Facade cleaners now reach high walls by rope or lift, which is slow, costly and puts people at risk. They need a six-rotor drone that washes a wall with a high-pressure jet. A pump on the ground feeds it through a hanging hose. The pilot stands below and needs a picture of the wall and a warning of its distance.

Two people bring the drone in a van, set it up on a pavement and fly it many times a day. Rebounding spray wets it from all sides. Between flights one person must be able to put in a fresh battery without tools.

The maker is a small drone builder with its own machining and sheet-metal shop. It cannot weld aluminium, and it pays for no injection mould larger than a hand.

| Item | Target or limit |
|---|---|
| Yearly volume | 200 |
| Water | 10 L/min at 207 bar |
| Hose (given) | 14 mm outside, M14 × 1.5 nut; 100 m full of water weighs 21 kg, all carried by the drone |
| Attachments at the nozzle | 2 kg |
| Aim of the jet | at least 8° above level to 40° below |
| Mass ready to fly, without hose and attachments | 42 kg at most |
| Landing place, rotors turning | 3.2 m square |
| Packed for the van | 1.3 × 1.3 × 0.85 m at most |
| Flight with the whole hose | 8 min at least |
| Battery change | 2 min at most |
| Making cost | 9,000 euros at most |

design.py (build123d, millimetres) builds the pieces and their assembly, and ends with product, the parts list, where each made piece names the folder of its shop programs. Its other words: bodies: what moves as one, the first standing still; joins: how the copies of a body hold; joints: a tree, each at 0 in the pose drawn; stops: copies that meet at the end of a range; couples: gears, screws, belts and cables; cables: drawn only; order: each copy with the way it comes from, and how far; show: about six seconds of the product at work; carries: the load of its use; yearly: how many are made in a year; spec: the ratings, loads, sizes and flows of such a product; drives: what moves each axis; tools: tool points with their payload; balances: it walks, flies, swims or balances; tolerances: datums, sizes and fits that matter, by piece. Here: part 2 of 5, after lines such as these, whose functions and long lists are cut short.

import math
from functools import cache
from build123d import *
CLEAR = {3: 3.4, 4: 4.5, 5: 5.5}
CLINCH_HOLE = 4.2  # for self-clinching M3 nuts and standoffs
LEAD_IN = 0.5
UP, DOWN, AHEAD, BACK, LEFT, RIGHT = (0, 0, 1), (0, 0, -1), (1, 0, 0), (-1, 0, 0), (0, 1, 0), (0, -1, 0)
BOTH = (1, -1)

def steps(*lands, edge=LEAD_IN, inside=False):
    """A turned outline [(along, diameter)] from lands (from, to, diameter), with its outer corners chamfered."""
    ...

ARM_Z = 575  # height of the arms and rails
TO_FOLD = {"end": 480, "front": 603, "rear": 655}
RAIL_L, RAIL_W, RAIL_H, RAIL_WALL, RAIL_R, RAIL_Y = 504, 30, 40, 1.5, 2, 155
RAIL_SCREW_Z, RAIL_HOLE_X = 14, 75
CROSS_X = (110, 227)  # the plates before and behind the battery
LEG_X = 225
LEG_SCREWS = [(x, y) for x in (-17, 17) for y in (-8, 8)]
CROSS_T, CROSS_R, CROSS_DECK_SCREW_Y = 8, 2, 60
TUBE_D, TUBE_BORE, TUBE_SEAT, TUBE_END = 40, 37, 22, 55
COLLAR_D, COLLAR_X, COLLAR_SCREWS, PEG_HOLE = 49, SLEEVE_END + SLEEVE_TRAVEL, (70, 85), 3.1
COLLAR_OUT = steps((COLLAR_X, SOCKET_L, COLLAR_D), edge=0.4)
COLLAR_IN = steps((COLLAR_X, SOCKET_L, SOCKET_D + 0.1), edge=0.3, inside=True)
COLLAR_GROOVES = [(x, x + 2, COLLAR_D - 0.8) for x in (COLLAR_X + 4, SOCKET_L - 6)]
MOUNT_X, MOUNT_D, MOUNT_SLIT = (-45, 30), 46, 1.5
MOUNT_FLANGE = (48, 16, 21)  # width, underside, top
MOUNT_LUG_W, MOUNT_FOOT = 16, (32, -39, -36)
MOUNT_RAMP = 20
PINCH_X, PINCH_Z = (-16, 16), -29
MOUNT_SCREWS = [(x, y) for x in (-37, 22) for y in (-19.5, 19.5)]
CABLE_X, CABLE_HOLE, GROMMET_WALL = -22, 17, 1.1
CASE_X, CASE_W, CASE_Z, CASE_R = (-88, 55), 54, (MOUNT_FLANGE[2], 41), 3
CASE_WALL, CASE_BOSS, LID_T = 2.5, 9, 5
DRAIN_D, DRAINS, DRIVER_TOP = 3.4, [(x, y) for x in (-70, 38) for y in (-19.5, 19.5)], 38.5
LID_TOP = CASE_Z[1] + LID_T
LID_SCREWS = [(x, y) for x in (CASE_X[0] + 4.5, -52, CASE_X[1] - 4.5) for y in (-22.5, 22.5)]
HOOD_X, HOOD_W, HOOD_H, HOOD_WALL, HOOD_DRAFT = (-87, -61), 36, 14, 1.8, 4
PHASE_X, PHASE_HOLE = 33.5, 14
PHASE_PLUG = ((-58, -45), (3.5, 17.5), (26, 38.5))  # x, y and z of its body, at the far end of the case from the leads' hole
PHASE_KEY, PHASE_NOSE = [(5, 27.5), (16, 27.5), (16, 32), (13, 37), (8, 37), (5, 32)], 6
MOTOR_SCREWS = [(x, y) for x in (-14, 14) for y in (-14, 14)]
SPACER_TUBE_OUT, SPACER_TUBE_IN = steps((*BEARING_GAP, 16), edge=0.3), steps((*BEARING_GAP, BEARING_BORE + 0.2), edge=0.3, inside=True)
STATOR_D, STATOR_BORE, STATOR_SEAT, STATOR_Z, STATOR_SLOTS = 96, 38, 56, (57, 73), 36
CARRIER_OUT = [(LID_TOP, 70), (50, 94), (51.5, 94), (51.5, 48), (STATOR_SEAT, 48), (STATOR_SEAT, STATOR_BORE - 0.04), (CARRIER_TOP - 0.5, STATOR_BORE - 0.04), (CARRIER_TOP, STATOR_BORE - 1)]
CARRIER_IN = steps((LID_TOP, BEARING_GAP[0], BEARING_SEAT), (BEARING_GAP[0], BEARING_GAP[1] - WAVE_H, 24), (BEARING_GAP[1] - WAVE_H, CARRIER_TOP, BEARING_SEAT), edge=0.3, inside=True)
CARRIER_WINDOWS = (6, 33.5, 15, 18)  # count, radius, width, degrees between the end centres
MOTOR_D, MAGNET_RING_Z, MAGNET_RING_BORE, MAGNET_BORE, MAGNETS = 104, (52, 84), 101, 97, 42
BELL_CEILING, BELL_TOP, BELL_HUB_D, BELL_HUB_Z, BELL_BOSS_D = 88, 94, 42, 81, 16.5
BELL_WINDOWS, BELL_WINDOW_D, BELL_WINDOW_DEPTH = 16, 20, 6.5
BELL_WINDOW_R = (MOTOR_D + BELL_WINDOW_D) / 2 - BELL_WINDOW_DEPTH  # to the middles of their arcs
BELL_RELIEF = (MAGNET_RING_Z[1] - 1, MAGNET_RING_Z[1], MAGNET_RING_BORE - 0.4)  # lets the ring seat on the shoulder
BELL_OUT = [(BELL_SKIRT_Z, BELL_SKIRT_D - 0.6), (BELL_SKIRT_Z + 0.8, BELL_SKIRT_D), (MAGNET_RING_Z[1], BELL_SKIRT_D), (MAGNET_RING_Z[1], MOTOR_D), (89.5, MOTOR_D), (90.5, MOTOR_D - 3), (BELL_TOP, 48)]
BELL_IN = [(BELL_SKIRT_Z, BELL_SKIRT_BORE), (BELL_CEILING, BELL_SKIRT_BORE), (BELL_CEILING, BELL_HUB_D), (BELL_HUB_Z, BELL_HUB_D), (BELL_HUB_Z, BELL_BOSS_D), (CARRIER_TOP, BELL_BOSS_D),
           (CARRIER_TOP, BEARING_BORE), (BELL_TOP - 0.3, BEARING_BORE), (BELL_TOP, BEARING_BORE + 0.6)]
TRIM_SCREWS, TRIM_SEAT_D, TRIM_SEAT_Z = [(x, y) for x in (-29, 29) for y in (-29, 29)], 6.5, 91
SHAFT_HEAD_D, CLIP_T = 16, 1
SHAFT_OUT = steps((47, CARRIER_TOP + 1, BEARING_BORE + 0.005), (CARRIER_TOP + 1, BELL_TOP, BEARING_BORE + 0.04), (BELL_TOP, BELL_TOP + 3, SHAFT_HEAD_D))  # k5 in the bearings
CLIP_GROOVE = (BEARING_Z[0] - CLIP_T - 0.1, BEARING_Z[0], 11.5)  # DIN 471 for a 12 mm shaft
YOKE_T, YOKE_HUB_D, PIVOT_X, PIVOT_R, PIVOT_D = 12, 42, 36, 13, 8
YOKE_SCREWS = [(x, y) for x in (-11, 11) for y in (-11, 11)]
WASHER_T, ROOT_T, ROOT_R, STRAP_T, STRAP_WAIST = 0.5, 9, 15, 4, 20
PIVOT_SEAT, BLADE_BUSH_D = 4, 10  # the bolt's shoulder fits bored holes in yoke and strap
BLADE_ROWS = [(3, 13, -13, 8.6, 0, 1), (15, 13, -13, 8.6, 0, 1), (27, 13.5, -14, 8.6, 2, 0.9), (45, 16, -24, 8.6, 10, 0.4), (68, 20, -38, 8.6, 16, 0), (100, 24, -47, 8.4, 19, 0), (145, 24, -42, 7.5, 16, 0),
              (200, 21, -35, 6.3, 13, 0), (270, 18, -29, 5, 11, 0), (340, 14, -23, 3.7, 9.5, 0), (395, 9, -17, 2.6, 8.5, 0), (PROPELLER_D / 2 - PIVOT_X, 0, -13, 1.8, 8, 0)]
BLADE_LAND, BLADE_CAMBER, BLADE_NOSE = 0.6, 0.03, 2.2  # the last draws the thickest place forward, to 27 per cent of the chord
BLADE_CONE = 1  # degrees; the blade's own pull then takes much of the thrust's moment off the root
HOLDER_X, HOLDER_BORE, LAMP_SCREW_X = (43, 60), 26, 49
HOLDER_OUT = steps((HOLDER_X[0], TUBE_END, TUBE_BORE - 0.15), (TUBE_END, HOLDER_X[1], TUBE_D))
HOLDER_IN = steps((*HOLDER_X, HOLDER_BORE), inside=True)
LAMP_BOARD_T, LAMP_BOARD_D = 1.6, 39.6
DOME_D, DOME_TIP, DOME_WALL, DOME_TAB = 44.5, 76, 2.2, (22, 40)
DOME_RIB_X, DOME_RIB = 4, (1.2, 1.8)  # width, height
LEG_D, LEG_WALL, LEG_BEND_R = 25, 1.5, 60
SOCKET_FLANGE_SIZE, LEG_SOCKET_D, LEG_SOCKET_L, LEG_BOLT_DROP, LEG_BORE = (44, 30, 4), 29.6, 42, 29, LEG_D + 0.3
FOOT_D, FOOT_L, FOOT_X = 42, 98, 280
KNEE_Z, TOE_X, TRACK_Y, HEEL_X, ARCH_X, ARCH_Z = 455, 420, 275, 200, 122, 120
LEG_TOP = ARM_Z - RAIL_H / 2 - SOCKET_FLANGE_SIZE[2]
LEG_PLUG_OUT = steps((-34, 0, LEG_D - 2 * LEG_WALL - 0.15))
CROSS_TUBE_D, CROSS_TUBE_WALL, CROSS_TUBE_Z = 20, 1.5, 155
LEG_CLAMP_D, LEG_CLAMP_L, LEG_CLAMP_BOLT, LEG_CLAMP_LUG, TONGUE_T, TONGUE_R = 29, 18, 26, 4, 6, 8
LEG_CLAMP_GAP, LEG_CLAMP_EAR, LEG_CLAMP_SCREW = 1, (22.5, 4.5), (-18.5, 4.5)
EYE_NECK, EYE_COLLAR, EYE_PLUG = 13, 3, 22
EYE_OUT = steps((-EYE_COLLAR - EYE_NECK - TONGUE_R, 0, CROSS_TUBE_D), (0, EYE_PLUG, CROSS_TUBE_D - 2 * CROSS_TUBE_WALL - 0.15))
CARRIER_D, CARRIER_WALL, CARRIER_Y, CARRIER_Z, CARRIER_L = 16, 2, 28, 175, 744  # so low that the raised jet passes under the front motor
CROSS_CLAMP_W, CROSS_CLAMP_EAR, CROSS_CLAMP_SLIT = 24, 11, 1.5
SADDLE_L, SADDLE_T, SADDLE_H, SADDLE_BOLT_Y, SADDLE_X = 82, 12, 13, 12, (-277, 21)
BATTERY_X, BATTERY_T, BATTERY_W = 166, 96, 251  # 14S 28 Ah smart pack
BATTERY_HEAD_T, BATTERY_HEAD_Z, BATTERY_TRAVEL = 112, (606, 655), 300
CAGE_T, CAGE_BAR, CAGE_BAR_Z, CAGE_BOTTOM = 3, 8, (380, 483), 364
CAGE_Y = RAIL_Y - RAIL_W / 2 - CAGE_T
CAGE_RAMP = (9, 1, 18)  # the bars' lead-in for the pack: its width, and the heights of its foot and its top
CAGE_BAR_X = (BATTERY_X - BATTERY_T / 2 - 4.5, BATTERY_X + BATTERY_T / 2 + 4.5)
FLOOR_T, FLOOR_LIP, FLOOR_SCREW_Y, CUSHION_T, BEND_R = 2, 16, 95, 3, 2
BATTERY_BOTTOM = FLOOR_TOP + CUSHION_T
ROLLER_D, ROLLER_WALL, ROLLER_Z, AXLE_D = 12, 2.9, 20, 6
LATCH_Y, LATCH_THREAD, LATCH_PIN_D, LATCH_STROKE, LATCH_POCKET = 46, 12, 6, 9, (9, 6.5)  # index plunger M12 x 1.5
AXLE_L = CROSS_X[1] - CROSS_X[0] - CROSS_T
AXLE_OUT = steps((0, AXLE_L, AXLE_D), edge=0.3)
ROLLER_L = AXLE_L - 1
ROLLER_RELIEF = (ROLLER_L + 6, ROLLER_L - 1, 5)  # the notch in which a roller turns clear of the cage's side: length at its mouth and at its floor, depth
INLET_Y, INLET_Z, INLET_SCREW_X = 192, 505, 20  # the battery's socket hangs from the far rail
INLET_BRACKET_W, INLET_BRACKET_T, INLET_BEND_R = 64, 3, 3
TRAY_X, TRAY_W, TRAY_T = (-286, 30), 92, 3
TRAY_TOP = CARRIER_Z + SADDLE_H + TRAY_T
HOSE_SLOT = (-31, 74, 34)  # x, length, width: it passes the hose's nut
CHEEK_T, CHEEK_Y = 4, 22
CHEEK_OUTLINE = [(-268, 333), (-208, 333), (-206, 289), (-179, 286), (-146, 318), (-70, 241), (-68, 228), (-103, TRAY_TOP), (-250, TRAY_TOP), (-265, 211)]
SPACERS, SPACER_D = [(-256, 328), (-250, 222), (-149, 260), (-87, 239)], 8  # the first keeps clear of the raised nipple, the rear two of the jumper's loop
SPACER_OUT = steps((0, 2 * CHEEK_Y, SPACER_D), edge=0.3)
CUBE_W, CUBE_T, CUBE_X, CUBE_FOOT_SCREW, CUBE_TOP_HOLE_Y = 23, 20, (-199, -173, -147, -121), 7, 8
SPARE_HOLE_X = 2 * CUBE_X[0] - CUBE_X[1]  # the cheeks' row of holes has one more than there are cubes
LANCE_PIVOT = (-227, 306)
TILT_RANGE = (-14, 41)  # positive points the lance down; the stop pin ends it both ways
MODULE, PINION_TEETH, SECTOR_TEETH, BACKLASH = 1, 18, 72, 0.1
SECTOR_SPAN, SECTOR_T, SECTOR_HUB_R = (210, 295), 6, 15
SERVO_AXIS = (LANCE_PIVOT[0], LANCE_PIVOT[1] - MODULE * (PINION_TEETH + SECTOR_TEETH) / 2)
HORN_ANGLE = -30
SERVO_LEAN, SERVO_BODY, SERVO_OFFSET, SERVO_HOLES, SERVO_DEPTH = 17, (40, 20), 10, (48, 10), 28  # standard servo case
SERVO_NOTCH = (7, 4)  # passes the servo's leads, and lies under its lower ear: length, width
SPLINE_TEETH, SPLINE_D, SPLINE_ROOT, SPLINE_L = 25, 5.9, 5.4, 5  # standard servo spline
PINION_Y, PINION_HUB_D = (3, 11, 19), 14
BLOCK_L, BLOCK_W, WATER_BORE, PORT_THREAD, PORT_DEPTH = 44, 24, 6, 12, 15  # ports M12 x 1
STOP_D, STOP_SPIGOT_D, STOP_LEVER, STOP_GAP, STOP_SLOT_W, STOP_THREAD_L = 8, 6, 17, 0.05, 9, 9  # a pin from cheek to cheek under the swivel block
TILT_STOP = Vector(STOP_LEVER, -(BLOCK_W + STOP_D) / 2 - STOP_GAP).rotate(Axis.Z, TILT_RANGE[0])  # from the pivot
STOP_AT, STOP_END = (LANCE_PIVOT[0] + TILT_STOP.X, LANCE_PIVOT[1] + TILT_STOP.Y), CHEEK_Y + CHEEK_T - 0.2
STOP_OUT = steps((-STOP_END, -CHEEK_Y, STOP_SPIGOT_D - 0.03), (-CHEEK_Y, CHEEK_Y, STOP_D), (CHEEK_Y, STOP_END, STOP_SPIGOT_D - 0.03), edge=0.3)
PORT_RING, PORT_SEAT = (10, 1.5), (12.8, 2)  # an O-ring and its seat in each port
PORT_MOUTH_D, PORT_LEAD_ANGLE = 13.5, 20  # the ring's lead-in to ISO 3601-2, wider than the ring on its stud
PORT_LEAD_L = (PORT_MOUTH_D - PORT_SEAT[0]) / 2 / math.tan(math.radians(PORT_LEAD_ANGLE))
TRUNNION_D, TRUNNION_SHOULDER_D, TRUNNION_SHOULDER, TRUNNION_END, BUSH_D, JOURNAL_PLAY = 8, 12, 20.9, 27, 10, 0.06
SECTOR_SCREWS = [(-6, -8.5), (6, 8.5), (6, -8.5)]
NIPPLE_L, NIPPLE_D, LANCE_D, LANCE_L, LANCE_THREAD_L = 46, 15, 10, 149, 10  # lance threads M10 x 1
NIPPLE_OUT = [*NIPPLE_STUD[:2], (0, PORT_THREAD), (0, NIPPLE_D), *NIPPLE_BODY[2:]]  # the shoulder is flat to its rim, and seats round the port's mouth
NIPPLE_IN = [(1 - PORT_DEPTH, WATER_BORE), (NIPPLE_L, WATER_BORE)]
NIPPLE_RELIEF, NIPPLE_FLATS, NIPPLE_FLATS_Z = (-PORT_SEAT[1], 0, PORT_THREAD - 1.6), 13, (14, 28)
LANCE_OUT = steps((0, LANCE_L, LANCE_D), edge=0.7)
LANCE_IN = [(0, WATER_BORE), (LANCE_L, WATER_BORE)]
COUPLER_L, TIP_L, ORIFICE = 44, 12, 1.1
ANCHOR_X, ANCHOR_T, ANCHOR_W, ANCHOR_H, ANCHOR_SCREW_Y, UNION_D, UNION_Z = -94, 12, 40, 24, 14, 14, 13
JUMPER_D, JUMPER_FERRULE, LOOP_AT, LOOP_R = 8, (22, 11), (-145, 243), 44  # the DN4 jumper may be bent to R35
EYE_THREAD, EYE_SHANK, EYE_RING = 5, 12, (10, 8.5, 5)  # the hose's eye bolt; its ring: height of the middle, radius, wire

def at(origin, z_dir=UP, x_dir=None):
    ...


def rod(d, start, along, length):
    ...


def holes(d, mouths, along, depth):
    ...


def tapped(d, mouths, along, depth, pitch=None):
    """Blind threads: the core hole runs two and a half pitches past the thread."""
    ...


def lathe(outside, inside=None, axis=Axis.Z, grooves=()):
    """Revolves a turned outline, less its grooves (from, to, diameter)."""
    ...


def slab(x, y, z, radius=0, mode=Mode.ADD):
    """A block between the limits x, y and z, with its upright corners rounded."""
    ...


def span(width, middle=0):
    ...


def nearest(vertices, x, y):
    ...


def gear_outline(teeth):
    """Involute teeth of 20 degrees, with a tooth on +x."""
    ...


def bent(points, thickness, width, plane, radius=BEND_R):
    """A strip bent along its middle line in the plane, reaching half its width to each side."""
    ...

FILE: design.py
@cache
def make_stop_collar():
    """Keeps the unscrewed sleeve on its arm; the tips of its screws peg it to the socket and the tube."""
    with BuildPart() as collar:
        lathe(COLLAR_OUT, COLLAR_IN, Axis.X, COLLAR_GROOVES)
        holes(3, [(x, -COLLAR_D, 0) for x in COLLAR_SCREWS], LEFT, 2 * COLLAR_D)
    return collar.part


def arm_tube(kind):
    fold = -TO_FOLD[kind]
    with BuildPart() as tube:
        lathe([(fold + TUBE_SEAT, TUBE_D - 0.6), (fold + TUBE_SEAT + 0.3, TUBE_D), (TUBE_END, TUBE_D)], [(fold + TUBE_SEAT, TUBE_BORE), (TUBE_END, TUBE_BORE)], Axis.X)
        holes(3.2, [(x, -TUBE_D, 0) for x in (fold + COLLAR_SCREWS[0], fold + COLLAR_SCREWS[1], 0, LAMP_SCREW_X)], LEFT, 2 * TUBE_D)
        holes(CABLE_HOLE, [(CABLE_X, 0, 0)], UP, TUBE_D)
    return tube.part


# ================================================================ drive unit
def mount_section():
    """The outside of the extrusion from which the mounts are cut."""
    (flange_w, flange_z, top), (foot_w, sole, foot_z) = MOUNT_FLANGE, MOUNT_FOOT
    with BuildSketch() as section:
        Circle(MOUNT_D / 2)
        with Locations((0, top)):
            Rectangle(flange_w, top - flange_z, align=(Align.CENTER, Align.MAX))
            Rectangle(flange_w, 5, align=(Align.CENTER, Align.MIN), mode=Mode.SUBTRACT)
        with Locations((0, sole)):
            Rectangle(MOUNT_LUG_W, 22, align=(Align.CENTER, Align.MIN))
            Rectangle(foot_w, foot_z - sole, align=(Align.CENTER, Align.MIN))
        fillet([nearest(section.vertices(), s * y, z) for s in BOTH for y, z in ((16, flange_z), (MOUNT_LUG_W / 2, -21), (MOUNT_LUG_W / 2, foot_z))], 2)
    return section.sketch


@cache
def make_motor_mount():
    """A split clamp on the tube, with a flange for the controller case and a foot below."""
    (_, flange_z, top), (foot_w, sole, _) = MOUNT_FLANGE, MOUNT_FOOT
    with BuildPart() as mount:
        with BuildSketch(Plane.YZ.offset(MOUNT_X[0])):
            add(mount_section())
            Circle(TUBE_D / 2, mode=Mode.SUBTRACT)
            Rectangle(MOUNT_SLIT, 50, align=(Align.CENTER, Align.MAX), mode=Mode.SUBTRACT)
        extrude(amount=MOUNT_X[1] - MOUNT_X[0])
        with BuildSketch(Plane.XZ):
            Polygon((MOUNT_X[0], -MOUNT_D / 2 - 1), (MOUNT_X[0], sole), (MOUNT_X[0] + MOUNT_RAMP, sole), align=None)
        extrude(amount=foot_w, both=True, mode=Mode.SUBTRACT)
        holes(CLEAR[4], [(x, 0, PINCH_Z) for x in PINCH_X], LEFT, MOUNT_LUG_W)
        holes(4, [(x, 0, PINCH_Z) for x in PINCH_X], RIGHT, MOUNT_LUG_W)
        holes(3, [(0, -MOUNT_D, 0)], LEFT, 2 * MOUNT_D)
        holes(4, [(x, y, top) for x, y in MOUNT_SCREWS], DOWN, top - flange_z + 1)
        holes(CABLE_HOLE, [(CABLE_X, 0, 0)], UP, top)
    return mount.part


@cache
def make_controller_case():
    """Water that gets in leaves by the drains, which lie under the rim of the arm's grommet."""
    floor = CASE_Z[0] + CASE_WALL
    with BuildPart() as case:
        slab(CASE_X, span(CASE_W), CASE_Z, CASE_R)
        with BuildSketch(Plane.XY.offset(floor)) as room:
            with Locations((sum(CASE_X) / 2, 0)):
                Rectangle(CASE_X[1] - CASE_X[0] - 2 * CASE_WALL, CASE_W - 2 * CASE_WALL)
            with Locations(*LID_SCREWS):
                RectangleRounded(CASE_BOSS, CASE_BOSS, 2, mode=Mode.SUBTRACT)
            corners = [v for v in room.vertices() if abs(abs(v.Y) - CASE_W / 2 + CASE_WALL) < 0.01 or min(abs(v.X - CASE_X[0] - CASE_WALL), abs(v.X - CASE_X[1] + CASE_WALL)) < 0.01]
            fillet(corners, 3.5)
        extrude(amount=CASE_Z[1] - floor, mode=Mode.SUBTRACT)
        holes(CLEAR[4], [(x, y, floor) for x, y in MOUNT_SCREWS], DOWN, CASE_WALL)
        holes(CABLE_HOLE, [(CABLE_X, 0, floor)], DOWN, CASE_WALL)
        holes(DRAIN_D, [(x, y, floor) for x, y in DRAINS], DOWN, CASE_WALL)
        tapped(3, [(x, y, CASE_Z[1]) for x, y in LID_SCREWS], DOWN, 8)
    return case.part


@cache
def make_case_lid():
    """Carries the motor and covers the shaft's circlip; it is laid on a bead of sealant."""
    with BuildPart() as lid:
        with BuildSketch():
            with Locations((sum(CASE_X) / 2, 0)):
                RectangleRounded(CASE_X[1] - CASE_X[0], CASE_W, CASE_R)
            with Locations((sum(HOOD_X) / 2, 0)):
                RectangleRounded(HOOD_X[1] - HOOD_X[0] - 8, HOOD_W - 8, 2, mode=Mode.SUBTRACT)
            for d, places in ((CLEAR[3], LID_SCREWS), (CLEAR[4], MOTOR_SCREWS), (PHASE_HOLE, [(PHASE_X, 0)])):
                with Locations(*places):
                    Circle(d / 2, mode=Mode.SUBTRACT)
        extrude(amount=LID_T)
    return lid.part


def hood_body(inset=0):
    with BuildPart() as body:
        with BuildSketch():
            RectangleRounded(HOOD_X[1] - HOOD_X[0] - 2 * inset, HOOD_W - 2 * inset, 4.5 - inset)
        extrude(amount=HOOD_H - inset, taper=HOOD_DRAFT)
        fillet(body.faces().sort_by(Axis.Z)[-1].edges(), 2.5 - inset)
    return body.part


@cache
def make_capacitor_hood():
    with BuildPart() as hood:
        add(hood_body())
        add(hood_body(HOOD_WALL), mode=Mode.SUBTRACT)
    return hood.part


@cache
def make_speed_controller():
    """Potted on the case's floor, it bridges the arm's grommet and leaves a channel for the phase leads."""
    floor, face = CASE_Z[0] + CASE_WALL, PHASE_PLUG[0][0]
    with BuildPart() as unit:
        slab((-82, face), span(36), (floor, DRIVER_TOP), 1.5)
        slab((face - 4, -34), (-15, 2), (floor, DRIVER_TOP), 2)
        slab((-46, 8), (-23, -12), (27, DRIVER_TOP), 2)
        slab((-37, 8), (-15, 7.5), (32, DRIVER_TOP), 2)
        slab((-9, 8), (-15, 7.5), (floor, 32), 2)
        add([rod(12.5, (sum(HOOD_X) / 2, y, DRIVER_TOP), UP, 17) for y in (-6.6, 6.6)])
        with BuildSketch(Plane.YZ.offset(face)):
            Polygon(*PHASE_KEY, align=None)
        extrude(amount=-PHASE_NOSE - 0.5, mode=Mode.SUBTRACT)
    return unit.part


@cache
def make_phase_plug():
    """Its leads run the length of the case, so that the motor lifts 70 mm on its lid before it is unplugged."""
    with BuildPart() as plug:
        slab(*PHASE_PLUG, 1)
        with BuildSketch(Plane.YZ.offset(PHASE_PLUG[0][0])):
            Polygon(*PHASE_KEY, align=None)
            offset(amount=0.02, kind=Kind.INTERSECTION)
        extrude(amount=-PHASE_NOSE)
    return plug.part


@cache
def make_stator_carrier():
    count, radius, width, angle = CARRIER_WINDOWS
    with BuildPart() as carrier:
        lathe(CARRIER_OUT, CARRIER_IN)
        with BuildSketch(Plane.XY.offset(LID_TOP)):
            for k in range(count):
                SlotArc(Edge.make_circle(radius, start_angle=k * 360 / count - angle / 2, end_angle=k * 360 / count + angle / 2), width)
        extrude(amount=STATOR_SEAT - LID_TOP, dir=UP, mode=Mode.SUBTRACT)
        tapped(4, [(x, y, LID_TOP) for x, y in MOTOR_SCREWS], UP, 6)
    return carrier.part


@cache
def make_stator():
    """Laminated teeth with their varnished coils, on a light spider."""
    with BuildPart() as stator:
        lathe([(STATOR_SEAT, 44), (62, 44), (62, 64), (STATOR_Z[0], 64), (STATOR_Z[0], 72), (STATOR_Z[1], 72), (STATOR_Z[1], 64), (68, 64), (68, 44), (78, 44)], [(STATOR_SEAT, STATOR_BORE), (78, STATOR_BORE)])
        with BuildSketch(Plane.XY.offset(STATOR_Z[0])):
            with PolarLocations(STATOR_D / 2 - 6.6, STATOR_SLOTS):
                Rectangle(13, 3.4)
        extrude(amount=STATOR_Z[1] - STATOR_Z[0])
        with BuildSketch(Plane.XY.offset(STATOR_Z[0] - 3)):
            with PolarLocations(STATOR_D / 2 - 6.6, STATOR_SLOTS):
                Rectangle(9, 5.8)
        extrude(amount=STATOR_Z[1] - STATOR_Z[0] + 6)
    return stator.part


@cache
def make_magnet_ring():
    with BuildPart() as ring:
        lathe([(MAGNET_RING_Z[0], MOTOR_D - 1), (MAGNET_RING_Z[0] + 0.5, MOTOR_D), (MAGNET_RING_Z[1], MOTOR_D)], [(z, MAGNET_RING_BORE) for z in MAGNET_RING_Z])
        with BuildSketch(Plane.XY.offset(STATOR_Z[0] - 1)):
            with PolarLocations(MAGNET_BORE / 2 + 1.2, MAGNETS):
                Rectangle(2.4, 6)
        extrude(amount=STATOR_Z[1] - STATOR_Z[0] + 2)
    return ring.part


@cache
def make_rotor_bell():
    """The motor's lid. The magnet ring is shrunk onto its unbroken skirt with retaining compound: the fit alone holds 35 N m, and stays tight from -10 to 100 C.
    The cooling air leaves by the windows above the ring. It is balanced with its magnets by shims under the trim screws."""
    with BuildPart() as bell:
        lathe(BELL_OUT, BELL_IN, grooves=[BELL_RELIEF])
        with BuildSketch(Plane.XY.offset(MAGNET_RING_Z[1])):
            with PolarLocations(BELL_WINDOW_R, BELL_WINDOWS):
                Circle(BELL_WINDOW_D / 2)
        extrude(amount=BELL_CEILING - MAGNET_RING_Z[1], mode=Mode.SUBTRACT)
        tapped(4, [(x, y, BELL_TOP) for x, y in YOKE_SCREWS], DOWN, 9.2)
        holes(TRIM_SEAT_D, [(x, y, TRIM_SEAT_Z) for x, y in TRIM_SCREWS], UP, BELL_TOP - TRIM_SEAT_Z)
        holes(3, [(x, y, TRIM_SEAT_Z) for x, y in TRIM_SCREWS], DOWN, TRIM_SEAT_Z - BELL_CEILING)
    return bell.part


@cache
def make_motor_shaft():
    with BuildPart() as shaft:
        lathe(SHAFT_OUT, grooves=[CLIP_GROOVE])
    return shaft.part


@cache
def make_bearing_spacer():
    """Between the inner rings: the shaft is pressed in against it, with no load on the balls."""
    with BuildPart() as spacer:
        lathe(SPACER_TUBE_OUT, SPACER_TUBE_IN)
    return spacer.part


@cache
def make_propeller_yoke():
    with BuildPart() as yoke:
        with BuildSketch() as outline:
            SlotCenterToCenter(2 * PIVOT_X, 2 * PIVOT_R)
            Circle(YOKE_HUB_D / 2)
            fillet([v for v in outline.vertices() if abs(math.hypot(v.X, v.Y) - YOKE_HUB_D / 2) < 0.01 and abs(abs(v.Y) - PIVOT_R) < 0.01], 10)
        extrude(amount=YOKE_T)
        holes(SHAFT_HEAD_D + 0.1, [(0, 0, 0)], UP, YOKE_T)
        holes(CLEAR[4], [(x, y, 0) for x, y in YOKE_SCREWS], UP, YOKE_T)
        holes(6, [(s * PIVOT_X, 0, 0) for s in BOTH], UP, YOKE_T)
        holes(PIVOT_D, [(s * PIVOT_X, 0, YOKE_T) for s in BOTH], DOWN, PIVOT_SEAT)
    return yoke.part


@cache
def make_propeller_strap():
    with BuildPart() as strap:
        with BuildSketch() as outline:
            Rectangle(2 * PIVOT_X, STRAP_WAIST)
            with Locations((-PIVOT_X, 0), (PIVOT_X, 0)):
                Circle(PIVOT_R)
            fillet([v for v in outline.vertices() if abs(abs(v.Y) - STRAP_WAIST / 2) < 0.01], 10)
            SlotOverall(40, 9, mode=Mode.SUBTRACT)
        extrude(amount=STRAP_T)
        holes(PIVOT_D, [(s * PIVOT_X, 0, 0) for s in BOTH], UP, STRAP_T)
    return strap.part


def blade_points(row, hand):
    """Along a section from trailing to leading edge: y, the camber line's height, and half the thickness."""
    x, lead, trail, thick, pitch, square = row
    points = []
    for k in range(9):
        f = (1 - math.cos(math.pi * k / 8)) / 2
        y = trail + (lead - trail) * f
        foil = max(math.sin(math.pi * f ** (BLADE_NOSE - (BLADE_NOSE - 1) * square)), 0) ** (0.8 - 0.45 * square) if 0 < k < 8 else 0
        land = BLADE_LAND + 2 * square
        camber = 4 * BLADE_CAMBER * (1 - square) * (lead - trail) * (f * (1 - f) - 0.2)
        points.append((hand * y, y * math.tan(math.radians(pitch)) + camber + max(x - ROOT_R, 0) * math.tan(math.radians(BLADE_CONE)), (land + (thick - land) * foil) / 2))
    return points


def blade(hand):
    """A bought blade of carbon-filled nylon, solid throughout, along x; hand 1 leads with +y and turns anticlockwise seen from above. Blades come paired by mass.
    It pulls 1.4 kN in hover and 3.8 kN at 4300 rpm, where the neck bears 38 MPa and the eye 21 (70 at the bore)."""
    sections = []
    for row in BLADE_ROWS:
        top, bottom = ([Vector(row[0], y, z + s * half) for y, z, half in blade_points(row, hand)] for s in BOTH)
        curves = [Edge.make_spline(points, parameters=list(range(9))) for points in (top, bottom[::-1])]
        sections.append(Face(Wire([curves[0], Edge.make_line(top[-1], bottom[-1]), curves[1], Edge.make_line(bottom[0], top[0])])))
    with BuildPart() as wing:
        loft(sections)
        with BuildSketch():
            Circle(ROOT_R)
        extrude(amount=ROOT_T / 2, both=True, taper=1)
        holes(BLADE_BUSH_D, [(0, 0, -ROOT_T)], UP, 2 * ROOT_T)
    return wing.part


@cache
def make_left_blade():
    return blade(1)


@cache
def make_right_blade():
    return blade(-1)


@cache
def make_lamp_holder():
    with BuildPart() as holder:
        lathe(HOLDER_OUT, HOLDER_IN, Axis.X)
        holes(3, [(LAMP_SCREW_X, -TUBE_D, 0)], LEFT, 2 * TUBE_D)
    return holder.part


@cache
def make_lamp_board():
    with BuildPart() as board:
        Cylinder(LAMP_BOARD_D / 2, LAMP_BOARD_T, align=(Align.CENTER, Align.CENTER, Align.MIN))
    return board.part


def dome_room():
    """Inside the dome, along z from its rim: a seat for the holder and a ledge that keeps the board."""
    ledge, rise = HOLDER_X[1] + LAMP_BOARD_T + 0.1 - TUBE_END, DOME_TIP - TUBE_END
    with BuildPart() as room:
        with BuildSketch(Plane.XZ):
            with BuildLine():
                Polyline((0, rise - DOME_WALL), (0, 0), (TUBE_D / 2 + 0.15, 0), (TUBE_D / 2 + 0.05, ledge), (TUBE_D / 2 - 1, ledge))
                Spline((TUBE_D / 2 - 1, ledge), (0, rise - DOME_WALL), tangents=((-0.1, 1), (-1, 0)), tangent_scalars=(1.1, 1.3))
            make_face()
        revolve(axis=Axis.Z)
    return room.part


@cache
def make_lamp_dome():
    rise, (tab_w, tab_l) = DOME_TIP - TUBE_END, DOME_TAB
    with BuildPart() as dome:
        with BuildSketch(Plane.XZ):
            with BuildLine():
                Polyline((0, rise), (0, 0), (DOME_D / 2, 0), (DOME_D / 2 - 0.2, 6))
                Spline((DOME_D / 2 - 0.2, 6), (0, rise), tangents=((-0.04, 1), (-1, 0)), tangent_scalars=(1.1, 1.3))
            make_face()
        revolve(axis=Axis.Z)
        slab(span(tab_w), (-tab_l, 0), (0, DOME_WALL), 7)
        for s in BOTH:
            slab(span(DOME_RIB[0], s * DOME_RIB_X), (2 - tab_l, 0), (DOME_WALL, DOME_WALL + DOME_RIB[1]))
        add(dome_room(), mode=Mode.SUBTRACT)
    return dome.part


# ================================================================ landing gear
def on_hoop(x, z):
    """A point of the leaning plane in which a hoop lies below its knees."""
    return Vector(x, RAIL_Y + (TRACK_Y - RAIL_Y) * (KNEE_Z - z) / (KNEE_Z - FOOT_D / 2), z)


def hoop_corners():
    half = [Vector(LEG_X, RAIL_Y, LEG_TOP), on_hoop(LEG_X, KNEE_Z), on_hoop(TOE_X, FOOT_D / 2), on_hoop(HEEL_X, FOOT_D / 2), on_hoop(ARCH_X, ARCH_Z)]
    return half + [Vector(-p.X, p.Y, p.Z) for p in half[::-1]]


@cache
def make_landing_hoop():
    corners = hoop_corners()
    with BuildPart() as hoop:
        with BuildLine() as path:
            here = corners[0]
            for before, corner, after in zip(corners, corners[1:], corners[2:]):
                a, b = (corner - before).normalized(), (after - corner).normalized()
                reach = LEG_BEND_R * math.tan(math.radians(a.get_angle(b)) / 2)
                Line(here, corner - a * reach)
                TangentArc(corner - a * reach, here := corner + b * reach, tangent=a)
            Line(here, corners[-1])
        with BuildSketch(Plane(origin=corners[0], z_dir=DOWN)):
            Circle(LEG_D / 2)
            Circle(LEG_D / 2 - LEG_WALL, mode=Mode.SUBTRACT)
        sweep(path=path.wire())
        holes(CLEAR[4], [(s * LEG_X, RAIL_Y, ARM_Z - RAIL_H / 2 - LEG_BOLT_DROP) for s in BOTH], LEFT, LEG_D)
    return hoop.part


@cache
def make_leg_socket():
    length, width, thick = SOCKET_FLANGE_SIZE
    with BuildPart() as socket:
        slab(span(length), span(width), (-thick, 0), 4)
        lathe([(-LEG_SOCKET_L, LEG_SOCKET_D), (-thick, LEG_SOCKET_D)], [(-LEG_SOCKET_L, LEG_BORE + 2 * LEAD_IN), (-LEG_SOCKET_L + LEAD_IN, LEG_BORE), (-thick, LEG_BORE)])
        holes(CLEAR[4], [(x, y, 0) for x, y in LEG_SCREWS], DOWN, thick)
        holes(CLEAR[4], [(0, 0, -LEG_BOLT_DROP)], LEFT, LEG_SOCKET_D)
    return socket.part


@cache
def make_leg_plug():
    """Bonded into the hoop's end, where it takes the leg bolt."""
    with BuildPart() as plug:
        lathe(LEG_PLUG_OUT)
        holes(4, [(0, -LEG_D / 2, SOCKET_FLANGE_SIZE[2] - LEG_BOLT_DROP)], LEFT, LEG_D)
    return plug.part


def plain_tube(d, wall, length):
    with BuildPart() as tube:
        with BuildSketch():
            Circle(d / 2)
            Circle(d / 2 - wall, mode=Mode.SUBTRACT)
        extrude(amount=length / 2, both=True)
    return tube.part


FOOT_WALL = (FOOT_D - LEG_D) / 2 + 0.5  # the rubber is stretched over the tube


def make_foot():
    return plain_tube(FOOT_D, FOOT_WALL, FOOT_L)

def leg_clamp_frame(sx, sy):
    """On a leg: z up along it, x toward the cross tube, whose bolt comes to lie at the tube's height."""
    knee, toe = (Vector(sx * p.X, sy * p.Y, p.Z) for p in hoop_corners()[1:3])
    up = (knee - toe).normalized()
    inward = (Vector(0, -sy, 0) + up * sy * up.Y).normalized()
    return at(toe + up * ((CROSS_TUBE_Z - toe.Z - LEG_CLAMP_BOLT * inward.Z) / up.Z), up, inward)


CROSS_BOLT = (leg_clamp_frame(1, 1) * Pos(LEG_CLAMP_BOLT, 0, 0)).position
CROSS_TUBE_L = 2 * (CROSS_BOLT.Y - EYE_NECK - EYE_COLLAR)


@cache
def make_leg_clamp():
    """Half of a clamp on the leg; the bolt through the cross tube's eye closes its long ear."""
    (ear_x, ear_y), (screw_x, screw_z) = LEG_CLAMP_EAR, LEG_CLAMP_SCREW
    with BuildPart() as clamp:
        with BuildSketch() as outline:
            Circle(LEG_CLAMP_D / 2)
            Rectangle(LEG_CLAMP_BOLT + TONGUE_R, TONGUE_T + 2 * LEG_CLAMP_LUG, align=(Align.MIN, Align.CENTER))
            Rectangle(ear_x, 2 * ear_y, align=(Align.MAX, Align.CENTER))
            fillet([nearest(outline.vertices(), 12, 7), nearest(outline.vertices(), -14, ear_y)], 2.6)
            Circle(LEG_D / 2, mode=Mode.SUBTRACT)
            with Locations((0, LEG_CLAMP_GAP / 2)):
                Rectangle(80, 20, align=(Align.CENTER, Align.MAX), mode=Mode.SUBTRACT)
            with Locations((LEG_CLAMP_D / 2 + 20, 0)):
                RectangleRounded(40, TONGUE_T, 2.6, mode=Mode.SUBTRACT)
        extrude(amount=LEG_CLAMP_L / 2, both=True)
        holes(CLEAR[5], [(LEG_CLAMP_BOLT, 0, 0)], LEFT, 10)
        holes(CLEAR[3], [(screw_x, 0, screw_z)], LEFT, ear_y)
        holes(3, [(screw_x, 0, -screw_z)], LEFT, ear_y)
    return clamp.part


@cache
def make_eye_end():
    eye = -EYE_COLLAR - EYE_NECK
    with BuildPart() as end:
        lathe(EYE_OUT)
        for s in BOTH:
            slab(span(30), (s * TONGUE_T / 2, s * 15), (eye - TONGUE_R, -EYE_COLLAR), mode=Mode.SUBTRACT)
        with BuildSketch(Plane.XZ):
            with Locations((0, eye)):
                Rectangle(30, 12, align=(Align.CENTER, Align.MAX))
                Circle(CROSS_TUBE_D / 2 + 0.2, mode=Mode.SUBTRACT)
        extrude(amount=10, both=True, mode=Mode.SUBTRACT)
        holes(CLEAR[5], [(0, -10, eye)], LEFT, 20)
    return end.part


def make_cross_tube():
    return plain_tube(CROSS_TUBE_D, CROSS_TUBE_WALL, CROSS_TUBE_L)


def make_carrier_tube():
    return plain_tube(CARRIER_D, CARRIER_WALL, CARRIER_L)


CLAMP_RISE = CARRIER_Z - CROSS_TUBE_Z
CLAMP_Z = (-CROSS_TUBE_D / 2 - CROSS_CLAMP_EAR, CLAMP_RISE + CARRIER_D / 2 + CROSS_CLAMP_EAR)
CLAMP_SCREW_Z = (CLAMP_Z[0] + CROSS_CLAMP_EAR / 2, CLAMP_Z[1] - CROSS_CLAMP_EAR / 2)


@cache
def make_cross_clamp():
    """Pinches a cross tube below and a carrier above."""
    width = CROSS_CLAMP_W
    with BuildPart() as clamp:
        slab(span(width), span(width), CLAMP_Z)
        holes(CROSS_TUBE_D, [(0, -width / 2, 0)], LEFT, width)
        holes(CARRIER_D, [(-width / 2, 0, CLAMP_RISE)], AHEAD, width)
        slab(span(CROSS_CLAMP_SLIT), span(width), (CLAMP_Z[0], 0), mode=Mode.SUBTRACT)
        slab(span(width), span(CROSS_CLAMP_SLIT), (CLAMP_RISE, CLAMP_Z[1]), mode=Mode.SUBTRACT)
        for z, way in zip(CLAMP_SCREW_Z, (AHEAD, LEFT)):
            holes(CLEAR[4], [(0, 0, z)], way, width)
            holes(4, [(0, 0, z)], -Vector(way), width)
    return clamp.part


@cache
def make_tray_saddle():
    """Half of the clamp that holds the tray on both carriers; the rear lower one takes the hose's eye."""
    with BuildPart() as saddle:
        slab(span(SADDLE_T), span(SADDLE_L), (0.5, SADDLE_H))
        holes(CARRIER_D, [(-SADDLE_T / 2, s * CARRIER_Y, 0) for s in BOTH], AHEAD, SADDLE_T)
        holes(CLEAR[4], [(0, s * SADDLE_BOLT_Y, 0) for s in BOTH], UP, SADDLE_H)
        holes(EYE_THREAD, [(0, 0, 0)], UP, SADDLE_H)
    return saddle.part


# ================================================================ battery bay
@cache
def make_cage_side():
    """Flat in x and y; y is the height in the aircraft."""
    x0, x1 = CAGE_BAR_X[0] - 4.5, CAGE_BAR_X[1] + 4.5
    top, shoulder, (low, mid) = ARM_Z + RAIL_H / 2, ARM_Z - RAIL_H / 2 + 0.5, CAGE_BAR_Z
    mouth, floor = (span(length, sum(CROSS_X) / 2) for length in ROLLER_RELIEF[:2])
    relief = [(mouth[1], top), *((x, top - ROLLER_RELIEF[2]) for x in floor[::-1]), (mouth[0], top)]
    with BuildPart() as side:
        with BuildSketch() as outline:
            Polygon((x0, CAGE_BOTTOM), (x1, CAGE_BOTTOM), (x1, shoulder), (CROSS_X[1] + 6, shoulder), (CROSS_X[1] + 6, top), *relief, (CROSS_X[0] - 6, top), (CROSS_X[0] - 6, shoulder), (x0, shoulder), align=None)
            fillet(outline.vertices(), 2)
            for z0, z1 in ((low + 5, mid - 5), (mid + 5, top - 14)):
                with Locations((BATTERY_X, (z0 + z1) / 2)):
                    RectangleRounded(x1 - x0 - 28, z1 - z0, 3, mode=Mode.SUBTRACT)
            for z0, z1 in ((low + 8, mid - 8), (mid + 8, shoulder - 4)):
                with Locations((x0 + 7, (z0 + z1) / 2), (x1 - 7, (z0 + z1) / 2)):
                    SlotOverall(z1 - z0, 5, rotation=90, mode=Mode.SUBTRACT)
            with Locations((BATTERY_X, CAGE_BOTTOM + 7.5)):
                SlotOverall(88, 5, mode=Mode.SUBTRACT)
            with Locations(*[(x, ARM_Z + s * RAIL_SCREW_Z) for x in CROSS_X for s in BOTH], *[(x, z) for x in CAGE_BAR_X for z in CAGE_BAR_Z]):
                Circle(CLEAR[3] / 2, mode=Mode.SUBTRACT)
        extrude(amount=CAGE_T / 2, both=True)
    return side.part


CAGE_BAR_SECTION = [(-CAGE_BAR / 2, -CAGE_BAR / 2), (CAGE_RAMP[0] + 1 - CAGE_BAR / 2, -CAGE_BAR / 2), (CAGE_RAMP[0] + 1 - CAGE_BAR / 2, CAGE_RAMP[2]),
                    (CAGE_RAMP[0] - CAGE_BAR / 2, CAGE_RAMP[2]), (-CAGE_BAR / 2, CAGE_RAMP[1])]


@cache
def make_cage_bar():
    """A bevelled strip; its ramp, toward -x, leads the pack in from anywhere in the cage's mouth."""
    with BuildPart() as bar:
        with BuildSketch(Plane.XZ):
            Polygon(*CAGE_BAR_SECTION, align=None)
        extrude(amount=CAGE_Y, both=True)
        tapped(3, [(0, s * FLOOR_SCREW_Y, -CAGE_BAR / 2) for s in BOTH], UP, 7)
        for s in BOTH:
            tapped(3, [(0, s * CAGE_Y, 0)], (0, -s, 0), 8)
    return bar.part


FLOOR_Y = BATTERY_W / 2 + 2 + FLOOR_T / 2
FLOOR_LIP_W, FLOOR_W, FLOOR_L = BATTERY_T - 6, CAGE_BAR_X[1] - CAGE_BAR_X[0] + 10, 230
FLOOR_WINDOWS = (56, 56, 70)  # length, width, distance of the outer ones from the middle


@cache
def make_cage_floor():
    """Carries the battery."""
    z = -FLOOR_T / 2
    with BuildPart() as floor:
        bent([(-FLOOR_Y, FLOOR_LIP), (-FLOOR_Y, z), (FLOOR_Y, z), (FLOOR_Y, FLOOR_LIP)], FLOOR_T, FLOOR_LIP_W, Plane.YZ)
        slab(span(FLOOR_W), span(FLOOR_L), (-FLOOR_T, 0), 3)
        for y in (-FLOOR_WINDOWS[2], 0, FLOOR_WINDOWS[2]):
            slab(span(FLOOR_WINDOWS[0]), span(FLOOR_WINDOWS[1], y), (-FLOOR_T, 0), 8, Mode.SUBTRACT)
        holes(CLEAR[3], [(x - BATTERY_X, s * FLOOR_SCREW_Y, 0) for x in CAGE_BAR_X for s in BOTH], DOWN, FLOOR_T)
    return floor.part


@cache
def make_battery_cushion():
    with BuildPart() as cushion:
        slab(span(BATTERY_T - 10), span(2 * FLOOR_Y - 16), (0, CUSHION_T), 5)
        slab(span(FLOOR_WINDOWS[0] + 2), span(2 * FLOOR_WINDOWS[2] + FLOOR_WINDOWS[1] + 2), (0, CUSHION_T), 8, Mode.SUBTRACT)
    return cushion.part


def make_guide_roller():
    """Rubber of 45 Shore A, on an axle with silicone grease."""
    return plain_tube(ROLLER_D, ROLLER_WALL, ROLLER_L)


@cache
def make_roller_axle():
    with BuildPart() as axle:
        lathe(AXLE_OUT)
        tapped(3, [(0, 0, 0)], UP, 7)
        tapped(3, [(0, 0, AXLE_L)], DOWN, 7)
    return axle.part


INLET_SIZE, INLET_EAR_X, INLET_PLAY = (36, 18), 24, 0.3  # QS12 panel socket
INLET_KNEE = (RAIL_Y + (RAIL_W + INLET_BRACKET_T) / 2, INLET_Z - INLET_BRACKET_T / 2)
INLET_PATH = [(INLET_KNEE[0], ARM_Z + RAIL_H / 2 - RAIL_R), INLET_KNEE, (INLET_Y + 15, INLET_KNEE[1])]


@cache
def make_inlet_bracket():
    """Lies flat on the far rail's flank; 150 N on the plug bends it to 35 MPa."""
    with BuildPart() as bracket:
        bent(INLET_PATH, INLET_BRACKET_T, INLET_BRACKET_W, Plane.YZ, INLET_BEND_R)
        slab(span(INLET_SIZE[0] + 2 * INLET_PLAY), span(INLET_SIZE[1] + 2 * INLET_PLAY, INLET_Y), (INLET_Z - INLET_BRACKET_T, INLET_Z), 2, Mode.SUBTRACT)
        holes(CLEAR[4], [(s * INLET_SCREW_X, RAIL_Y + RAIL_W / 2, ARM_Z) for s in BOTH], LEFT, INLET_BRACKET_T)
        holes(CLINCH_HOLE, [(s * INLET_EAR_X, INLET_Y, INLET_Z) for s in BOTH], DOWN, INLET_BRACKET_T)
    return bracket.part


def make_battery():
    """The cells in their case; the head holds the management board, switch, charge lamps and handle."""
    low, top = BATTERY_HEAD_Z
    with BuildPart() as pack:
        slab(span(BATTERY_HEAD_T), span(BATTERY_W + 6), (low, top), 7)
        chamfer(pack.faces().sort_by(Axis.Z)[-1].edges(), 2.5)
        slab(span(BATTERY_HEAD_T + 2), span(BATTERY_W + 8), (low + 8, low + 9.5), mode=Mode.SUBTRACT)
        slab(span(BATTERY_HEAD_T - 2), span(BATTERY_W + 4), (low + 8, low + 9.5), 6)
        slab(span(BATTERY_T), span(BATTERY_W), (BATTERY_BOTTOM, low), 6)
        chamfer(pack.faces().sort_by(Axis.Z)[0].edges(), 2)
        for s in BOTH:
            slab(span(74), (s * (BATTERY_W / 2 - 0.6), s * BATTERY_W), (405, 545), mode=Mode.SUBTRACT)
            for y in (-75, 0, 75):
                slab((s * (BATTERY_T / 2 - 1.5), s * BATTERY_T), span(58, y), (410, 560), mode=Mode.SUBTRACT)
            with BuildSketch(Plane.XZ.offset(s * (BATTERY_W / 2 + 3))):
                with Locations((0, top - 17)):
                    RectangleRounded(32, 18, 6)
            extrude(amount=1.5, both=True, mode=Mode.SUBTRACT)
            slab(span(BATTERY_HEAD_T + 3), span(14, s * (BATTERY_W / 2 - 12)), (low, low + 16), 1.5)  # lugs at the head's corners
        slab(span(30), (-BATTERY_W, -114), (top - 7, top), mode=Mode.SUBTRACT)  # the notch in its rim at the handle's foot
        holes(LATCH_POCKET[0], [(-BATTERY_T / 2, LATCH_Y, ARM_Z + 1)], AHEAD, LATCH_POCKET[1])
        slab((-48, -24), (-105, -25), (top - 1, top), 4, Mode.SUBTRACT)
        add([rod(12, (-36, -92, top - 1), UP, 2), *(rod(4, (-36, y, top - 1), UP, 1) for y in (-72, -60, -48, -36))])
        slab((-44, -6), (88, 122), (top, top + 10), 4)
        with BuildSketch(Plane.YZ.offset(-12)):
            with BuildLine():
                ThreePointArc((-112, top), (-15, top + 40), (82, top))
                Line((82, top), (68, top))
                ThreePointArc((68, top), (-15, top + 33), (-98, top))
                Line((-98, top), (-112, top))
            make_face()
        extrude(amount=24)
    return pack.part


def make_latch_body():
    """An index plunger's body, along z from the face that it is screwed against."""
    bore = LATCH_PIN_D + 0.06
    with BuildPart() as body:
        lathe([(-14, 11), (0, 11), (0, LATCH_THREAD), (CROSS_T, LATCH_THREAD)], [(-14, bore), (-3 - LATCH_STROKE, bore), (-3 - LATCH_STROKE, 9), (-1, 9), (-1, bore), (CROSS_T, bore)])
        with BuildSketch():
            RegularPolygon(7, 6, major_radius=False)
            Circle(5, mode=Mode.SUBTRACT)
        extrude(amount=-5)
    return body.part


def make_latch_pin():
    """Its spring holds it in the pack's pocket."""
    tip = CROSS_T + LATCH_STROKE
    with BuildPart() as plunger:
        lathe([(-30, 17), (-28, 22), (-24, 22), (-19, 13), (-14.2, 13), (-14.2, LATCH_PIN_D), (-3, LATCH_PIN_D), (-3, 8.8), (-1, 8.8), (-1, LATCH_PIN_D), (tip - 0.6, LATCH_PIN_D), (tip, LATCH_PIN_D - 1.2)])
    return plunger.part


def make_battery_socket():
    with BuildPart() as socket:
        slab(span(INLET_SIZE[0]), span(INLET_SIZE[1]), (-14, 14), 2)
        slab(span(2 * INLET_EAR_X + 9), span(INLET_SIZE[1] + 2), (0, 3), 3)
        slab(span(INLET_SIZE[0] - 4), span(INLET_SIZE[1] - 4), (4, 14), 2, Mode.SUBTRACT)
        holes(CLEAR[3], [(s * INLET_EAR_X, 0, 0) for s in BOTH], UP, 3)
    return socket.part


def make_battery_plug():
    with BuildPart() as plug:
        slab(span(INLET_SIZE[0] - 3.96), span(INLET_SIZE[1] - 3.96), (4.5, 14), 2)
        slab(span(INLET_SIZE[0] + 4), span(INLET_SIZE[1] + 4), (14, 52), 5)
    return plug.part


# ================================================================ lance unit
@cache
def make_tray():
    with BuildPart() as tray:
        with BuildSketch():
            with Locations((sum(TRAY_X) / 2, 0)):
                RectangleRounded(TRAY_X[1] - TRAY_X[0], TRAY_W, 3)
            with Locations((HOSE_SLOT[0], 0)):
                SlotOverall(*HOSE_SLOT[1:], mode=Mode.SUBTRACT)
            bolts = [(x, s * y) for x in SADDLE_X for y in (SADDLE_BOLT_Y, 3 * SADDLE_BOLT_Y) for s in BOTH]
            feet = [(x + s * CUBE_FOOT_SCREW, s * (CHEEK_Y + CHEEK_T + CUBE_T / 2)) for x in CUBE_X for s in BOTH]
            with Locations(*bolts, *feet, *[(ANCHOR_X, s * ANCHOR_SCREW_Y) for s in BOTH]):
                Circle(CLEAR[4] / 2, mode=Mode.SUBTRACT)
        extrude(amount=TRAY_T)
    return tray.part


def servo_frame():
    """In a cheek's plane: at the servo's axis, with x along its case."""
    return Location((*SERVO_AXIS, 0), (0, 0, SERVO_LEAN - 90))


SERVO_SCREWS = [(SERVO_OFFSET + s * SERVO_HOLES[0] / 2, t * SERVO_HOLES[1] / 2) for s in BOTH for t in BOTH]


def cheek(with_servo):
    """A side of the lance housing, flat in x and y; y is the height in the aircraft."""
    with BuildPart() as plate:
        with BuildSketch() as outline:
            Polygon(*CHEEK_OUTLINE[::-1], align=None)
            fillet(outline.vertices(), 2)
            with Locations(*SPACERS):
                Circle(CLEAR[4] / 2, mode=Mode.SUBTRACT)
            if with_servo:
                with Locations(servo_frame() * Pos(SERVO_OFFSET, 0)):
                    Rectangle(SERVO_BODY[0] + 0.6, SERVO_BODY[1] + 0.6, mode=Mode.SUBTRACT)
                    RectangleRounded(SERVO_BODY[0] / 2 + SERVO_NOTCH[0], SERVO_NOTCH[1], 1.5, align=(Align.MIN, Align.CENTER), mode=Mode.SUBTRACT)
        extrude(amount=CHEEK_T / 2, both=True)
        holes(BUSH_D, [(*axis, -CHEEK_T) for axis in ([LANCE_PIVOT] if with_servo else [LANCE_PIVOT, SERVO_AXIS])], UP, 2 * CHEEK_T)
        holes(4, [(x, TRAY_TOP + CUBE_W / 2, -CHEEK_T) for x in (SPARE_HOLE_X, *CUBE_X)], UP, 2 * CHEEK_T)
        holes(STOP_SPIGOT_D, [(*STOP_AT, -CHEEK_T)], UP, 2 * CHEEK_T)
        if with_servo:
            holes(3, [(servo_frame() * Pos(x, y, -CHEEK_T)).position for x, y in SERVO_SCREWS], UP, 2 * CHEEK_T)
    return plate.part


def make_servo_cheek():
    return cheek(True)


def make_plain_cheek():
    return cheek(False)


@cache
def make_cheek_spacer():
    with BuildPart() as spacer:
        lathe(SPACER_OUT)
        tapped(4, [(0, 0, 0)], UP, 8)
        tapped(4, [(0, 0, 2 * CHEEK_Y)], DOWN, 8)
    return spacer.part


@cache
def make_stop_pin():
    """Its spigots sit in both cheeks. The block meets it at the upper end of the tilt and the sector's slot at the lower; the servo's stall bends it to 200 MPa at most."""
    with BuildPart() as stop:
        lathe(STOP_OUT)
        for s in BOTH:
            tapped(4, [(0, 0, s * STOP_END)], (0, 0, -s), STOP_THREAD_L)
    return stop.part


CUBE_SEAT, CUBE_COUNTERBORE = 12, 7.5  # from the cheek to the screw's head


@cache
def make_corner_cube():
    """Joins a cheek, at y = 0, to the tray."""
    with BuildPart() as cube:
        slab(span(CUBE_W), (0, CUBE_T), (0, CUBE_W))
        holes(CLEAR[4], [(0, 0, CUBE_W / 2)], LEFT, CUBE_T)
        holes(CUBE_COUNTERBORE, [(0, CUBE_SEAT, CUBE_W / 2)], LEFT, CUBE_T)
        holes(CLEAR[4], [(0, CUBE_TOP_HOLE_Y, CUBE_W)], DOWN, CUBE_W / 2)
        tapped(4, [(CUBE_FOOT_SCREW, CUBE_T / 2, 0)], UP, 8)
    return cube.part


@cache
def make_swivel_block():
    """Tilts on its trunnions; the water runs through it along x. Tumbling rounds the edges of the ports' lead-ins, and the rings go in with silicone grease."""
    with BuildPart() as block:
        Box(BLOCK_L, BLOCK_W, BLOCK_W)
        for s in BOTH:
            add([rod(TRUNNION_SHOULDER_D, (0, 0, 0), (0, s, 0), TRUNNION_SHOULDER), rod(TRUNNION_D - JOURNAL_PLAY, (0, 0, 0), (0, s, 0), TRUNNION_END)])
            tapped(PORT_THREAD, [(s * BLOCK_L / 2, 0, 0)], (-s, 0, 0), PORT_DEPTH, 1)
            holes(PORT_SEAT[0], [(s * BLOCK_L / 2, 0, 0)], (-s, 0, 0), PORT_SEAT[1])
            add(Solid.make_cone(PORT_MOUTH_D / 2, PORT_SEAT[0] / 2, PORT_LEAD_L, Plane(origin=(s * BLOCK_L / 2, 0, 0), z_dir=(-s, 0, 0))), mode=Mode.SUBTRACT)
        chamfer([block.faces().sort_by(Axis.Y)[k].edge() for k in (0, -1)], LEAD_IN)
        holes(WATER_BORE, [(-BLOCK_L / 2, 0, 0)], AHEAD, BLOCK_L)
        tapped(3, [(x, BLOCK_W / 2, z) for x, z in SECTOR_SCREWS], RIGHT, 7)
    return block.part


def sector_blank():
    """The sector's outline before its teeth are cut, with the slot in which the stop pin runs."""
    tip_r = MODULE * (SECTOR_TEETH / 2 + 1)
    polar = lambda r, a: (r * math.cos(math.radians(a)), r * math.sin(math.radians(a)))
    first, last = SECTOR_SPAN[0] - 180 / SECTOR_TEETH, SECTOR_SPAN[1] + 180 / SECTOR_TEETH
    with BuildSketch() as blank:
        with BuildLine():
            Polyline(polar(tip_r, first), (0, 0), polar(tip_r, last))
            ThreePointArc(polar(tip_r, last), polar(tip_r, (first + last) / 2), polar(tip_r, first))
        make_face()
        Circle(SECTOR_HUB_R)
        fillet([nearest(blank.vertices(), *polar(SECTOR_HUB_R, a)) for a in (first, last)], 5)
        stop = math.degrees(math.atan2(TILT_STOP.Y, TILT_STOP.X))
        slot_end = stop - TILT_RANGE[1] + math.degrees(((STOP_SLOT_W - STOP_D) / 2 - STOP_GAP) / TILT_STOP.length)
        SlotArc(Edge.make_circle(TILT_STOP.length, start_angle=slot_end, end_angle=stop - TILT_RANGE[0]), STOP_SLOT_W, mode=Mode.SUBTRACT)
    return blank.sketch


@cache
def make_tilt_sector():
    with BuildPart() as sector:
        extrude(sector_blank(), SECTOR_T, dir=UP)
        extrude(gear_outline(SECTOR_TEETH), SECTOR_T, dir=UP, mode=Mode.INTERSECT)
        holes(TRUNNION_SHOULDER_D + 0.1, [(0, 0, 0)], UP, SECTOR_T)
        holes(CLEAR[3], [(x, y, 0) for x, y in SECTOR_SCREWS], UP, SECTOR_T)
    return sector.part


def pinion_outline(journal):
    return steps((*PINION_Y[:2], PINION_HUB_D), (*PINION_Y[1:], MODULE * (PINION_TEETH + 2)), (PINION_Y[2], TRUNNION_SHOULDER, TRUNNION_SHOULDER_D), (TRUNNION_SHOULDER, TRUNNION_END, journal), edge=0.3)


def spline_corners(grow=0):
    radii = [(SPLINE_D, SPLINE_ROOT)[k % 2] / 2 + grow for k in range(2 * SPLINE_TEETH)]
    return [(r * math.cos(math.pi * k / SPLINE_TEETH), r * math.sin(math.pi * k / SPLINE_TEETH)) for k, r in enumerate(radii)]


@cache
def make_tilt_pinion():
    """Its hub sits on the servo's spline, and its journal runs in the far cheek, which keeps it there."""
    with BuildPart() as pinion:
        lathe(pinion_outline(TRUNNION_D - JOURNAL_PLAY))
        extrude(gear_outline(PINION_TEETH), TRUNNION_END, dir=UP, mode=Mode.INTERSECT)
        with BuildSketch():
            Polygon(*spline_corners(), align=None)
        extrude(amount=TRUNNION_END, mode=Mode.SUBTRACT)
    return pinion.part


def make_servo():
    """In the cheek's frame: z points out of the housing, from the cheek's outer face."""
    with BuildPart() as case:
        slab(span(SERVO_BODY[0], SERVO_OFFSET), span(SERVO_BODY[1]), (-SERVO_DEPTH, 10), 1.5)
        slab(span(55, SERVO_OFFSET), span(SERVO_BODY[1]), (0, 3), 2)
        holes(CLEAR[3], [(x, y, 0) for x, y in SERVO_SCREWS], UP, 3)
        holes(8.05, [(0, 0, -SERVO_DEPTH)], UP, SERVO_DEPTH + 10)
    return case.part


def make_servo_output():
    """The through shaft: a horn outside, a spline for the pinion inside."""
    shoulder = -CHEEK_Y - CHEEK_T - PINION_Y[0]
    with BuildPart() as output:
        add(rod(8, (0, 0, shoulder), UP, 12 - shoulder))
        with BuildSketch(Plane.XY.offset(shoulder)):
            Polygon(*spline_corners(0.02), align=None)
        extrude(amount=-SPLINE_L)
        with BuildSketch(Plane.XY.offset(10.2)):
            Circle(8)
            with Locations(Rot(0, 0, HORN_ANGLE) * Pos(7, 0)):
                SlotCenterToCenter(10, 8)
        extrude(amount=5)
    return output.part


@cache
def make_lance_nipple():
    with BuildPart() as nipple:
        lathe(NIPPLE_OUT, NIPPLE_IN, grooves=[NIPPLE_RELIEF])
        tapped(LANCE_D, [(0, 0, NIPPLE_L)], DOWN, LANCE_THREAD_L + 1, 1)
        for s in BOTH:
            slab(span(NIPPLE_D), (s * NIPPLE_FLATS / 2, s * NIPPLE_D), NIPPLE_FLATS_Z, mode=Mode.SUBTRACT)
    return nipple.part


@cache
def make_lance():
    with BuildPart() as lance:
        lathe(LANCE_OUT, LANCE_IN)
    return lance.part


def make_coupler():
    """A 1/4 inch quick coupler, with its sliding collar."""
    with BuildPart() as coupler:
        lathe(steps((0, 16, 15), (16, 20, 13), (20, 38, 19), (38, COUPLER_L, 15), edge=1), [(0, WATER_BORE), (26, WATER_BORE), (26, 11.7), (32, 11.7), (32, 9.7), (36, 9.7), (36, 11.7), (COUPLER_L, 11.7)])
        with BuildSketch(Plane.XY.offset(2)):
            RegularPolygon(8.5, 6, major_radius=False)
        extrude(amount=11)
        holes(WATER_BORE, [(0, 0, 0)], UP, 20)
        holes(LANCE_D, [(0, 0, 0)], UP, LANCE_THREAD_L)
    return coupler.part


def make_nozzle_tip():
    end = COUPLER_L + TIP_L
    with BuildPart() as tip:
        lathe([(26, 11.7), (32, 11.7), (32, 9.7), (36, 9.7), (36, 11.7), (COUPLER_L, 11.7), (COUPLER_L, 15), (end - 3, 17), (end - 3, 20), (end, 20)], [(26, 5), (end - 8, 5), (end - 6, ORIFICE), (end - 4, ORIFICE), (end, 9)])
    return tip.part


ELBOW_BARREL, ELBOW_BRANCH, ELBOW_BRANCH_L, ELBOW_STUD = (21, 45), (8, -50), 32, 14  # x of its middle and slope; place along it and slope
ELBOW_WAY = Vector(math.cos(math.radians(ELBOW_BRANCH[1])), 0, math.sin(math.radians(ELBOW_BRANCH[1])))
ELBOW_SLOPE = Vector(math.cos(math.radians(ELBOW_BARREL[1])), 0, math.sin(math.radians(ELBOW_BARREL[1])))
ELBOW_FORK = Vector(ELBOW_BARREL[0], 0, 0) + ELBOW_SLOPE * ELBOW_BRANCH[0]
ELBOW_KNEE, ELBOW_TAIL = ELBOW_FORK + ELBOW_WAY * ELBOW_BRANCH_L, Vector(ELBOW_WAY.Z, 0, -ELBOW_WAY.X)


def make_elbow():
    """A swivel elbow with a strainer in its slanted barrel, crimped to the jumper; with the jumper and its nut it is one spare part."""
    middle = Vector(ELBOW_BARREL[0], 0, 0)
    with BuildPart() as elbow:
        add([rod(PORT_THREAD, (-ELBOW_STUD, 0, 0), AHEAD, ELBOW_STUD - PORT_SEAT[1]), rod(NIPPLE_RELIEF[2], (0, 0, 0), BACK, PORT_SEAT[1]), rod(15, (0, 0, 0), AHEAD, 4), rod(9.5, (0, 0, 0), AHEAD, ELBOW_BARREL[0])])
        add([rod(11, middle - ELBOW_SLOPE * 17, ELBOW_SLOPE, 38), rod(10, ELBOW_FORK, ELBOW_WAY, ELBOW_BRANCH_L)])
        add(rod(JUMPER_FERRULE[1], ELBOW_KNEE - ELBOW_TAIL * 6, ELBOW_TAIL, JUMPER_FERRULE[0] + 6))
        holes(WATER_BORE, [(-PORT_DEPTH, 0, 0)], AHEAD, PORT_DEPTH + ELBOW_BARREL[0])
        holes(WATER_BORE + 1, [middle - ELBOW_SLOPE * 12], ELBOW_SLOPE, 28)
        holes(WATER_BORE, [ELBOW_FORK], ELBOW_WAY, ELBOW_BRANCH_L)
        holes(4, [ELBOW_KNEE - ELBOW_TAIL * 2], ELBOW_TAIL, JUMPER_FERRULE[0] + 2)
    return elbow.part
